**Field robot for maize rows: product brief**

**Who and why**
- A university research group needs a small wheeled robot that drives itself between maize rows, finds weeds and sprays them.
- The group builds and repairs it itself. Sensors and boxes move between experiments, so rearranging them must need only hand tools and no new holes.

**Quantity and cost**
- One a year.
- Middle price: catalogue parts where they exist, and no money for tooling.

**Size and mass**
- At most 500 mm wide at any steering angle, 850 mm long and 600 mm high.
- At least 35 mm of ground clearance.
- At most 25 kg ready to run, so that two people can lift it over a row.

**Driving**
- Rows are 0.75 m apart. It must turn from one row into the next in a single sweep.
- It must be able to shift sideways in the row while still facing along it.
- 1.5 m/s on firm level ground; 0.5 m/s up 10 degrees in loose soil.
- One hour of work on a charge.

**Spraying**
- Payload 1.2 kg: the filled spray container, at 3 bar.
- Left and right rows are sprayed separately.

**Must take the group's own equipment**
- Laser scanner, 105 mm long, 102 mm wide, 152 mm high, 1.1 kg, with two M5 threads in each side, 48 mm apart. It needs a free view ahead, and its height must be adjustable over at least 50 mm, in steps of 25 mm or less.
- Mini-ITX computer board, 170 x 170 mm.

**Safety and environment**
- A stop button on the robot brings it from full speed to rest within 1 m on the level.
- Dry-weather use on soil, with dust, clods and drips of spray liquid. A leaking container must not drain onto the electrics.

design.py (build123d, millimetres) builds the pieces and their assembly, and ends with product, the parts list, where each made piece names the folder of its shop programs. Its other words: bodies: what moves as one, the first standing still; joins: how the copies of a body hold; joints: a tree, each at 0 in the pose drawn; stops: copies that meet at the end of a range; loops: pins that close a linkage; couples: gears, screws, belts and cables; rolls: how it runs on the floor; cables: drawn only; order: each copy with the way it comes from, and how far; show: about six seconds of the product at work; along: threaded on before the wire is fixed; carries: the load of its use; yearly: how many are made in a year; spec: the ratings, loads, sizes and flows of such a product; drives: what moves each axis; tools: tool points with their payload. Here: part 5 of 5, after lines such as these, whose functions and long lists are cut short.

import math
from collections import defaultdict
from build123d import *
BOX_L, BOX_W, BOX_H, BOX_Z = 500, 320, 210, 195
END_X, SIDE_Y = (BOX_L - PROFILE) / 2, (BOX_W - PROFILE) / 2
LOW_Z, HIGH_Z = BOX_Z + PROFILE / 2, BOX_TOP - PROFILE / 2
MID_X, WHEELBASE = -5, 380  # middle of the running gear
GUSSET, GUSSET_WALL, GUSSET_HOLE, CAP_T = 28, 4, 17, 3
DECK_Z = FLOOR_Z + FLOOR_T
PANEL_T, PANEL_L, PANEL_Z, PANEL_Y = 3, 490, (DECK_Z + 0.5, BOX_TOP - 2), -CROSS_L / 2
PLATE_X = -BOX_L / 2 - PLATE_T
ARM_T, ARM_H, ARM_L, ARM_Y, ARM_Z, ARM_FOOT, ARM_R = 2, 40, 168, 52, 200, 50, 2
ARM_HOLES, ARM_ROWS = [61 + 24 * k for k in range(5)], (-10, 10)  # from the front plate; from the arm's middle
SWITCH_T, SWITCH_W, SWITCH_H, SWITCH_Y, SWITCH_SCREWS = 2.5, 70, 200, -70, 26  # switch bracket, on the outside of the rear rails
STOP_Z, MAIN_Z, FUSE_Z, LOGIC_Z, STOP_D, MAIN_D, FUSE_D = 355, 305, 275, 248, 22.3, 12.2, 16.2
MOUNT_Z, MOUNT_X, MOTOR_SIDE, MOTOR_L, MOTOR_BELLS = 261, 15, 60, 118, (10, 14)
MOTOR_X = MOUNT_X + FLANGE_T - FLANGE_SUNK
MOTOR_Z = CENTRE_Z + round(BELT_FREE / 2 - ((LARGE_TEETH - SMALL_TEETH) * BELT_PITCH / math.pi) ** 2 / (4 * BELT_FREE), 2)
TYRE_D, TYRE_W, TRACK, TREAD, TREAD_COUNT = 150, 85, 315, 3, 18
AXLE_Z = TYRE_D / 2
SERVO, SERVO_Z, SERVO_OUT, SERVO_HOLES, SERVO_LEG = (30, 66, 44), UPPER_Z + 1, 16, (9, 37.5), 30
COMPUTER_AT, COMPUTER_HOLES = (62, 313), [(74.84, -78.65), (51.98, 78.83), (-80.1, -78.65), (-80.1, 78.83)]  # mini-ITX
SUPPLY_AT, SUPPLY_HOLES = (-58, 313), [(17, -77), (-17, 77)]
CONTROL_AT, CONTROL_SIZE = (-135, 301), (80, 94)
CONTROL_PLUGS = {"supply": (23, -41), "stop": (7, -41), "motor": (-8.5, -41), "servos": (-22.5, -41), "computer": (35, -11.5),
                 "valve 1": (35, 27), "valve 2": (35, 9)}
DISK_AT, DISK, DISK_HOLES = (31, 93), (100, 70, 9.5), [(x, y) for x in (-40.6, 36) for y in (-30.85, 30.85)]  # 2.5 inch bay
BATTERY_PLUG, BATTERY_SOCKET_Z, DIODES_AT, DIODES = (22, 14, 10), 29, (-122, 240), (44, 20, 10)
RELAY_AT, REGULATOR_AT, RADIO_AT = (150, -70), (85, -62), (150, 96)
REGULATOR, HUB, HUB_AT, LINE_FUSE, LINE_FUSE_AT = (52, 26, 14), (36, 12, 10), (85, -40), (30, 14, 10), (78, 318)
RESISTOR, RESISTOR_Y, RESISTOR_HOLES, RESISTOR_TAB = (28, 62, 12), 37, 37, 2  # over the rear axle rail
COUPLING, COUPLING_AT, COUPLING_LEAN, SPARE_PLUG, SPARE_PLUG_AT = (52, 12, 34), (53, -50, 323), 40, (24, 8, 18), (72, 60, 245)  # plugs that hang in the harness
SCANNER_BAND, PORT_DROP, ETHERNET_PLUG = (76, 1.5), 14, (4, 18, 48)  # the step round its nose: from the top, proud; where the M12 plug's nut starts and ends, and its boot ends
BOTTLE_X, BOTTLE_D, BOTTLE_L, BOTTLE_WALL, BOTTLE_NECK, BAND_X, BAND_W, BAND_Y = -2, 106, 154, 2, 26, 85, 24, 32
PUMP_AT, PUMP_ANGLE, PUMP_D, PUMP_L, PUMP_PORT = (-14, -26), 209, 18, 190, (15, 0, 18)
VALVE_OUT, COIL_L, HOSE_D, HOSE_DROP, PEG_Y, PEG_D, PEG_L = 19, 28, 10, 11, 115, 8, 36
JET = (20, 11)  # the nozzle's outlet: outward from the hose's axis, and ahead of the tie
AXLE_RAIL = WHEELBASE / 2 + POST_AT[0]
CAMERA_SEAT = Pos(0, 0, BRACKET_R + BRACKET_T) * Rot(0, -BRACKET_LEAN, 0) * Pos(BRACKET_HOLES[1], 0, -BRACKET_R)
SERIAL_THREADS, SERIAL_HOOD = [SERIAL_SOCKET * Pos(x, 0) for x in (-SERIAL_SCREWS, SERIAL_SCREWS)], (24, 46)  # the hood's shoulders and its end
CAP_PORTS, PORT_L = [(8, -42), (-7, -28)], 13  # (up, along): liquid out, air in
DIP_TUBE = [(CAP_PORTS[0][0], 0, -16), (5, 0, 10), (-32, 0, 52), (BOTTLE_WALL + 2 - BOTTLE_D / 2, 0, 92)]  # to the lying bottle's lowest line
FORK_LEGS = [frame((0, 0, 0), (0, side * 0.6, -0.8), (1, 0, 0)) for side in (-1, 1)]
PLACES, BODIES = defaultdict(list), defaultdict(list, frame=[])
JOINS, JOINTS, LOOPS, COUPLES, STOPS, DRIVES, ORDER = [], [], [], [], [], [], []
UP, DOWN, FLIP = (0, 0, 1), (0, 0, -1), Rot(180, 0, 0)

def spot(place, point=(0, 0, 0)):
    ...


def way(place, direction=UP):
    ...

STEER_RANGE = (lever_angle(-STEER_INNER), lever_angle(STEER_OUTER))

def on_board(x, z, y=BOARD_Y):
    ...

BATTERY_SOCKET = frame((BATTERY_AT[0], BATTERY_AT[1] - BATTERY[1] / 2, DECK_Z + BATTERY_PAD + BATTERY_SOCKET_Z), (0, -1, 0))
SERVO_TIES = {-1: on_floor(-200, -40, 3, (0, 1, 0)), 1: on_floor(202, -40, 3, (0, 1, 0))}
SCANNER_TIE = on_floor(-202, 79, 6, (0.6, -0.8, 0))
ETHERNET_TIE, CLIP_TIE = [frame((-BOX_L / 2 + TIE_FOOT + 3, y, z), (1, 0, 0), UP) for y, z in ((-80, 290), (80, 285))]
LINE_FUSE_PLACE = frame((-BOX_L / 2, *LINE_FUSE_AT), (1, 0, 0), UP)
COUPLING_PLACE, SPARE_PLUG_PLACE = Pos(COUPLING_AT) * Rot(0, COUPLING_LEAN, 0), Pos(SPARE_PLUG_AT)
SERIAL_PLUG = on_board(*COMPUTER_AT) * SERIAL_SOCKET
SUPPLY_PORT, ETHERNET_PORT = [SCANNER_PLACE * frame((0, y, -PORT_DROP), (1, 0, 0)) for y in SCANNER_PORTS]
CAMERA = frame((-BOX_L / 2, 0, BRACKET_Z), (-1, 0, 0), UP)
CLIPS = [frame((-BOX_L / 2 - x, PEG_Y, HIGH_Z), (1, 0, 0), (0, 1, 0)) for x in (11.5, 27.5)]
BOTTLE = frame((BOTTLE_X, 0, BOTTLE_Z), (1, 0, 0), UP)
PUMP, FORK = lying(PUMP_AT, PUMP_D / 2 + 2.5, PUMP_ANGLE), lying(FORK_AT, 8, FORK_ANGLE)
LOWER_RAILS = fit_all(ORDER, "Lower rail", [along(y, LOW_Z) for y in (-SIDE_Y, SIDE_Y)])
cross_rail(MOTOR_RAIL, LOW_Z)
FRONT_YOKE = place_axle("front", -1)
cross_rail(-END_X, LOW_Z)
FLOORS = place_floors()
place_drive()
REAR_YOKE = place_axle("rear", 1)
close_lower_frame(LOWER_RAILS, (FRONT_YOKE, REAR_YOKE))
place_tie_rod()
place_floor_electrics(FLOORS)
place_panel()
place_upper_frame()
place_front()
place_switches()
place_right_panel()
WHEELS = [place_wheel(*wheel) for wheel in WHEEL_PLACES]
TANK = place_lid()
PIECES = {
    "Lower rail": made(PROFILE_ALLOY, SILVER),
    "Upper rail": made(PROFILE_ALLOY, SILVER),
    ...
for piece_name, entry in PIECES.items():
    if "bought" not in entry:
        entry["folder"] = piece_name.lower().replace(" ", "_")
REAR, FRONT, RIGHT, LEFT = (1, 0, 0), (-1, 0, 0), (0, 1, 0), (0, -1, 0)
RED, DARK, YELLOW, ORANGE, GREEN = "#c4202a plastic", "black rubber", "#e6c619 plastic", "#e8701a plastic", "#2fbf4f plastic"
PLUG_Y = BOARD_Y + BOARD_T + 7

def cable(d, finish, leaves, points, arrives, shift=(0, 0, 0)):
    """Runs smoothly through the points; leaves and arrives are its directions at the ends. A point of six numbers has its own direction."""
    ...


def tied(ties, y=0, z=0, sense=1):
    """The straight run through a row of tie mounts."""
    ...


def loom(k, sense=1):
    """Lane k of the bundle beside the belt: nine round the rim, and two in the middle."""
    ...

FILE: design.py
def pair(d, leaves, points, arrives, apart):
    """A red and a black lead side by side."""
    return [cable(d, finish, leaves, points, arrives, Vector(apart) * side) for finish, side in ((RED, 0.5), (DARK, -0.5))]


def plug(name, aside=0.0, higher=0.0):
    x, y = CONTROL_PLUGS[name]
    return spot(on_board(*CONTROL_AT, PLUG_Y), (x + aside, y, higher))


def terminal(k):
    """The supply board's inputs."""
    return spot(on_board(*SUPPLY_AT), (-7 + 5 * k, -77, 12))

def atx(k):
    """The supply board's outputs."""
    return spot(on_board(*SUPPLY_AT), (8 - 2.6 * k, 65.5, 22))


def socket(z, y=-105):
    """The computer's rear sockets."""
    return COMPUTER_AT[0] + 87, y, z


def relay(x, z):
    return RELAY_AT[0] + x, RELAY_AT[1] + 52, DECK_Z + z


def regulator(end, y):
    """Its input is at the rear (1), its output at the front (-1)."""
    return REGULATOR_AT[0] + end * REGULATOR[0] / 2, REGULATOR_AT[1] + y, DECK_Z + REGULATOR[2] / 2


def hub(k):
    """The sockets for 6 V, the pulses, the front and the rear servo."""
    return HUB_AT[0] + 9 * (k - 1.5), HUB_AT[1], DECK_Z + HUB[2]


def resistor(end):
    return MID_X + AXLE_RAIL - 9, RESISTOR_Y + end * RESISTOR[1] / 2, DECK_Z + 7


def line_fuse(end):
    return spot(LINE_FUSE_PLACE, (end * LINE_FUSE[0] / 2, 0, LINE_FUSE[2] / 2))


def behind(z, depth, y=0, up=0):
    """The terminals of what sits in the switch bracket."""
    return BOX_L / 2 + SWITCH_T - depth, SWITCH_Y + y, z + up


def motor_plug(y):
    return MOTOR_X + MOTOR_L + 9, y, MOTOR_Z + 13


def battery(x):
    return spot(BATTERY_SOCKET, (x, 0, BATTERY_PLUG[1]))


def diode(x):
    """The inputs from the clips (-1) and the battery (0), and the output (1)."""
    return DIODES_AT[0] + 15 * x, PANEL_Y + PANEL_T + DIODES[2], DIODES_AT[1]


def power_leads():
    return [
        cable(4, RED, LEFT, [battery(6), (-104, -72, 254), *loom(4), (80, -86, 250), (160, -78, 270), behind(FUSE_Z, 40, 0, -3)], REAR),
        cable(4, RED, FRONT, [behind(FUSE_Z, 40, 0, 3), (198, -70, 293, *UP), (212, -70, MAIN_Z + 3, *REAR), behind(MAIN_Z, 32, 0, 3)], REAR),
        cable(4, RED, FRONT, [behind(MAIN_Z, 32, 4, 1), (200, -50, 302), (190, -12, 280), (168, 8, 256), relay(8, 18)], LEFT),
        cable(4, RED, RIGHT, [relay(1, 18), (170, 4, 246, *REAR), (184, 6, 260, *UP), (170, 8, 274, *FRONT), motor_plug(8)], FRONT),
        cable(4, DARK, LEFT, [battery(-1), (-112, -76, 250), *loom(7), (62, -81, 234), (104, -80, 250), (140, -58, 270), (168, -36, 274), (166, -12, 274), motor_plug(-8)], FRONT),
        cable(3, RED, FRONT, [behind(MAIN_Z, 32, -4, 1), (197, -84, 296), (195, -84, 266), behind(LOGIC_Z, 40, -2, 4)], REAR),
        cable(3, RED, FRONT, [behind(LOGIC_Z, 40, -3, -2), (185, -77, 249), (140, -81, 260), (80, -76, 254), *loom(2, -1), (-100, -88, 242), diode(0)], LEFT),
        cable(3, RED, RIGHT, [diode(1), (-92, -96, 236), (-66, -88, 236), terminal(0)], LEFT),
        cable(3, DARK, LEFT, [battery(-6), (-122, -80, 250), (-72, -84, 240), terminal(1)], LEFT),
        cable(3, RED, RIGHT, [relay(-7, 14), (142, -3, 253, *UP), (141, -20, 263), (130, -52, 258), (127, -58, 244), regulator(1, 7)], FRONT),
        cable(3, DARK, REAR, [motor_plug(-2), (159, -13, 268), (146, -40, 264), (131, -63, 256), (124, -68, 242), regulator(1, -6)], FRONT),
        cable(3, RED, RIGHT, [relay(9, 5), resistor(-1)], RIGHT),
        cable(3, DARK, RIGHT, [resistor(1), (178, 81, 248, *UP), (172, 62, 264), (164, 16, 280), motor_plug(2)], FRONT),
        cable(3, RED, DOWN, [spot(CLIPS[0], (-10, -105, 0)), (-250, 98, 262, 0.7, -0.7, 0), *tied([CLIP_TIE], 1.5), line_fuse(-1)], UP),
        cable(3, RED, UP, [line_fuse(1), (-230, 70, 346), (-204, 36, 318), (-170, -52, 276), (-104, -68, 262), *loom(3), (80, -82, 258), (160, -72, 284), behind(MAIN_Z, 32, 2, -3)], REAR),
        cable(3, RED, FRONT, [behind(MAIN_Z, 32, -2, -3), (160, -78, 280), (80, -88, 254), *loom(5, -1), (-90, -78, 233), (-128, -88, 236), diode(-1)], LEFT),
        cable(3, DARK, DOWN, [spot(CLIPS[1], (-10, -105, 0)), (-254, 100, 258, 0.8, -0.6, 0), *tied([CLIP_TIE], -1.5), (-230, 78, 304), (-200, 52, 296), (-180, 10, 278),
                              (-164, -66, 246), (-95, -84, 234), terminal(3)], LEFT),
    ]


def computer_leads():
    disk, leads = DISK_AT[0] + DISK[0] / 2 + 12, []
    for k, finish in enumerate((RED, DARK, ORANGE, RED, YELLOW, DARK)):
        lower, upper = [spot(COUPLING_PLACE, (15 - 6 * k, 0, z)) for z in (0, COUPLING[2])]
        leads += [cable(2.5, finish, RIGHT, [atx(k), (-46 + 2 * k, -62, 362), (24 - 2 * k, -50, 298 + 5 * k), lower], way(COUPLING_PLACE)),
                  cable(2.5, finish, way(COUPLING_PLACE), [upper, (106 - 2 * k, -56, 352 + 4 * k), (110 + 2 * k, -65, 322), (66, -65, 296 - 4 * k), (6, -68, 291 - 6 * k),
                                                           spot(on_board(*COMPUTER_AT), (77, -22 - 7 * k, 24))], LEFT)]
    for k, finish in enumerate((YELLOW, DARK, RED)):
        x, y, z = spot(SPARE_PLUG_PLACE, (7 - 7 * k, 0, SPARE_PLUG[2]))
        leads += [cable(2, finish, RIGHT, [atx(6 + k), (-45, -40, 345 - 2 * k), (10, 20, 312 - 2 * k), (x - 16, y - 6, z + 28), (x, y - 1.5, z)], DOWN),
                  cable(2, finish, UP, [(x, y + 1.5, z), (96, 76 + 2 * k, 286), (118, 98 + 3 * k, 252), (disk, 103 + 3 * k, DECK_Z + 4)], FRONT)]
    return leads + [
        cable(3, ORANGE, REAR, [(disk, 80, DECK_Z + 4), (136, 62, 244), (172, 12, 292), (178, -66, 296), (170, -102, 293), socket(292, -108)], FRONT),
        cable(3.5, DARK, REAR, [(RADIO_AT[0] + 17, RADIO_AT[1], DECK_Z + 3.5), (198, 80, 262), (186, -20, 318), (180, -72, 322), (168, -88, 323), socket(324, -92)], FRONT),
        cable(3.5, DARK, way(CAMERA * CAMERA_SEAT, FRONT), [spot(CAMERA * CAMERA_SEAT, (-30, 0, 8)), (-272, 14, 400), (-256, 20, 367), (-215, 5, 366), (-110, -56, 388), (-60, -60, 392),
                                                          (120, -62, 392), (176, -86, 368), socket(342, -92)], FRONT),
        cable(6, "#2aa5b8 plastic", REAR, [spot(ETHERNET_PORT, (0, 0, ETHERNET_PLUG[2])), (-280, -30, 255), (-266, -36, 222), (-265, -48, 166), (-266, -84, 150), (-260, -111, 189),
                                           (-252, -121, 231), (-244, -92, 259), *tied([ETHERNET_TIE]), (-226, -74, 350), (-180, -68, 378), (-60, -64, 385), (130, -62, 385), (188, -82, 384), socket(368)], FRONT),
        cable(6, "#c9c9c4 plastic", REAR, [spot(SUPPLY_PORT, (0, 0, 20)), (-298, 48, 262), (-274, 94, 256), (-236, 106, 240),
                                           *tied([SCANNER_TIE]), (-184, 20, 232), (-172, -50, 234), (-116, -66, 234), terminal(5)], LEFT),
    ]


def control_leads():
    def coil(side):
        return -BOX_L / 2 - CAP_T - VALVE_OUT - 23, side * SIDE_Y, HIGH_Z - 13

    def servo(end):
        return MID_X + end * (WHEELBASE + SERVO[0]) / 2, 22, AXLE_Z + SERVO_Z + 10

    return [
        *pair(2, RIGHT, [atx(9.5), (-90, -70, 345), (-150, -82, 276), plug("supply", higher=4)], LEFT, (2.5, 0, 0)),
        cable(4, "#77787c plastic", RIGHT, [plug("motor"), (-104, -76, 264), *loom(1), (50, -62, 262), (58, -38, 298), (66, -18, 332), (82, -5, 338), (MOTOR_X + 77, 0, MOTOR_Z + 51)], DOWN),
        cable(3, "#77787c plastic", RIGHT, [plug("computer"), (-154, -84, 282), (-90, -80, 250), *loom(6), (80, -88, 240), (150, -88, 238), (196, -100, 256), (212, -107, 312),
                                          spot(SERIAL_PLUG, (0, 0, SERIAL_HOOD[1]))], FRONT),
        cable(3, DARK, RIGHT, [plug("servos"), (-92, -82, 252), *loom(9), (58, -68, 250), (72, -52, 258), hub(1)], DOWN),
        cable(3, DARK, RIGHT, [plug("stop", 2.5), (-120, -82, 246), *loom(8), (62, -78, 230), (120, -82, 231), (172, -76, 234), (190, -58, 262), (192, -58, 330), behind(STOP_Z, 42)], REAR),
        cable(3, DARK, RIGHT, [plug("stop", -2.5), (-103, -79, 250), *loom(10), (66, -74, 246), (120, -72, 250), (160, -48, 262), (174, -12, 258), (164, -1, 244), relay(3, 11)], LEFT),
        *pair(3, FRONT, [regulator(-1, 7), (47, -53, 246, *UP), (60, -45, 256), hub(0)], DOWN, (0, 3, 0)),
        cable(3, DARK, UP, [hub(3), (108, -52, 254), (132, -80, 240), (176, -86, 232), (198, -66, 232), *tied([SERVO_TIES[1]]), (209, -16, 241), (216, -6, 228), (216, -4, 192),
                            (236, 4, 158), (224, 20, 128), servo(1)], FRONT),
        cable(3, DARK, UP, [hub(2), (80, -52, 262), (56, -62, 252), *loom(0, -1), (-110, -60, 232), (-182, -64, 232), *tied([SERVO_TIES[-1]]), (-210, -16, 243), (-217.5, -6, 226),
                            (-217.5, -4, 192), (-238, 4, 160), (-232, 20, 130), servo(-1)], REAR),
        cable(3.5, DARK, RIGHT, [plug("valve 1"), (-186, -84, 338), (-222, -84, 364), (-258, -92, 363), (-288, -122, 352), coil(-1)], UP),
        cable(3.5, DARK, RIGHT, [plug("valve 2"), (-182, -70, 322), (-204, 30, 356), (-236, 72, 365), (-272, 80, 364), (-296, 116, 352), coil(1)], UP),
    ]


def hoses():
    def valve(side, z):
        return -BOX_L / 2 - CAP_T - VALVE_OUT, side * SIDE_Y, HIGH_Z + z

    def along_arm(side, x):
        return x, side * (ARM_Y + ARM_T + HOSE_D / 2), ARM_Z - HOSE_DROP

    liquid, air = (spot(BOTTLE, (x, PORT_L, z)) for x, z in CAP_PORTS)
    near, far = (FORK * leg * Pos(0, 0, 22) for leg in FORK_LEGS)
    return [
        cable(4, "white plastic", REAR, [spot(BOTTLE, point) for point in DIP_TUBE], REAR),
        cable(5, "#e4e6b8 plastic", UP, [spot(PUMP, PUMP_PORT), air], RIGHT),
        cable(5, "#e4e6b8 plastic", LEFT, [liquid, (-54, -33, 452), (-80, -20, 424), (-140, 2, 424), (-188, 36, 412), (-214, 104, 412), (-196, 142, 414), spot(FORK, (0, 0, 62))], way(FORK, DOWN)),
        cable(HOSE_D, GREEN, way(near), [spot(near), (-136, 6, 413), (-172, -28, 414), (-212, -66, 430), (-246, -122, 462), valve(-1, 32)], DOWN),
        cable(HOSE_D, GREEN, way(far), [spot(far), (-76, 90, 422), (-100, 124, 444), (-156, 122, 482), (-212, 122, 500), (-260, 136, 474), valve(1, 32)], DOWN),
        *[cable(HOSE_D, GREEN, DOWN, [valve(side, -30), (-263, side * 136, 262), (-264, side * 92, 202), (*along_arm(side, PLATE_X - ARM_HOLES[0] + 4), *FRONT),
                                      along_arm(side, PLATE_X - ARM_HOLES[3] + 16)], FRONT) for side in (-1, 1)],
    ]


def drive_to(wheel_turns, seconds, scans, front=0, rear=0):
    """Like angles steer the axles against each other, for a turn; unlike ones set it to go crabwise."""
    return {"move": {"roll": round(wheel_turns * math.pi * TYRE_D, 2), "scanner mirror": 360 * scans, "front steering": front, "rear steering": rear}, "seconds": seconds}


product = {
    "name": "Field robot for maize rows",
    "yearly": 1,
    "pieces": PIECES,
    "bodies": dict(BODIES),
    "joins": JOINS,
    "joints": JOINTS,
    "loops": LOOPS,
    "couples": COUPLES,
    "stops": STOPS,
    "drives": DRIVES,
    "rolls": {"along": list(FRONT), "wheels": WHEELS},
    "tools": [{"on": TANK, "at": spot(BOTTLE, (0, 0, BOTTLE_L / 2)), "payload_kg": 1.2}],
    "carries": [{"on": [TANK], "newtons": 12}],
    "spec": {"grams": 20000, "size": [737, 400, 518], "volts": 22.2, "watts": 300, "loads": [{"in": TANK, "bar": 3}],
             "flows": [{"of": "water", "bar": 3, "in": spot(BOTTLE, DIP_TUBE[-1]), "out": spot(nozzle, (JET[0] - 2, 0, JET[1])), "bore": 2} for nozzle in PLACES["Nozzle"]]},
    # The battery feeds all rails through its protection board and plug, the 15 A fuse and one pole of the main switch; 120 W on average, for 70 minutes.
    # Every lead behind that fuse is 4 mm2 or 1.5 mm2:
    #   logic, 22.2 V 4 A, behind its own 7.5 A fuse: the supply board and, from its terminals, the scanner (grey cable).
    #     During a battery change the red clips feed the supply board, through a cord grip, the 7.5 A line fuse and the main switch's other pole;
    #     the diodes keep them dead when parked, and the battery from being charged.
    #   12 V and 5 V, 160 W, from the supply board: computer (ATX harness), disk, controller; camera and radio stick by USB; the fan from the computer.
    #   stop circuit, 12 V 0.8 A, from the controller's 1.5 A resettable fuse through the stop button: both valves and the relay's coil, on leads of 0.5 mm2.
    #   drive, 22.2 V 9 A peak, through the changeover relay: motor (its own driver and encoder) and servo regulator.
    #     The relay holds only while the 12 V stand, the stop button is out and the controller keeps the coil's transistor on.
    #     Dropped, it puts the brake resistor across this rail, and the motor feeds it through its driver's diodes: the robot stops from 1.8 m/s in about 0.6 m.
    #     There is no holding brake: unpowered on a firm 10 degree slope it rolls on at 0.2 to 0.3 m/s, and is chocked there.
    #   servo, 6 V 10 A, from the regulator to the servo hub, which joins it with the pulses from J4: a three-core lead to each servo (4 A at stall).
    # Controller: J1 12 V in (the only 3.96 mm plug), J2 serial to the computer, J3 RS-485 to the motor, J4 servo pulses, J5 and J6 valves (0.33 A each),
    #   J7 (the only one with four pins) a two-core lead each to the stop button and the relay's coil.
    #   When the computer or its radio link falls silent, it shuts the valves and has the motor stop and hold; if the motor doesn't answer, it drops the relay.
    #   If it hangs, its watchdog resets it, which drops the relay too.
    # The scanner's data go to the computer by Ethernet (turquoise). Air goes from pump to bottle; water by dip tube, fork and valves to the nozzles.
    "cables": power_leads() + computer_leads() + control_leads() + hoses(),
    "order": ORDER,
    "show": [
        drive_to(1.5, 1.8, 3),
        drive_to(1.5, 0.7, 4, STEER_RANGE[1], STEER_RANGE[1]),
        drive_to(1.5, 1.2, 6, STEER_RANGE[0], STEER_RANGE[0]),
        drive_to(1.5, 0.9, 8, 22, -22),
        drive_to(1.5, 0.5, 9),
        drive_to(2, 0.9, 11),
    ],
}
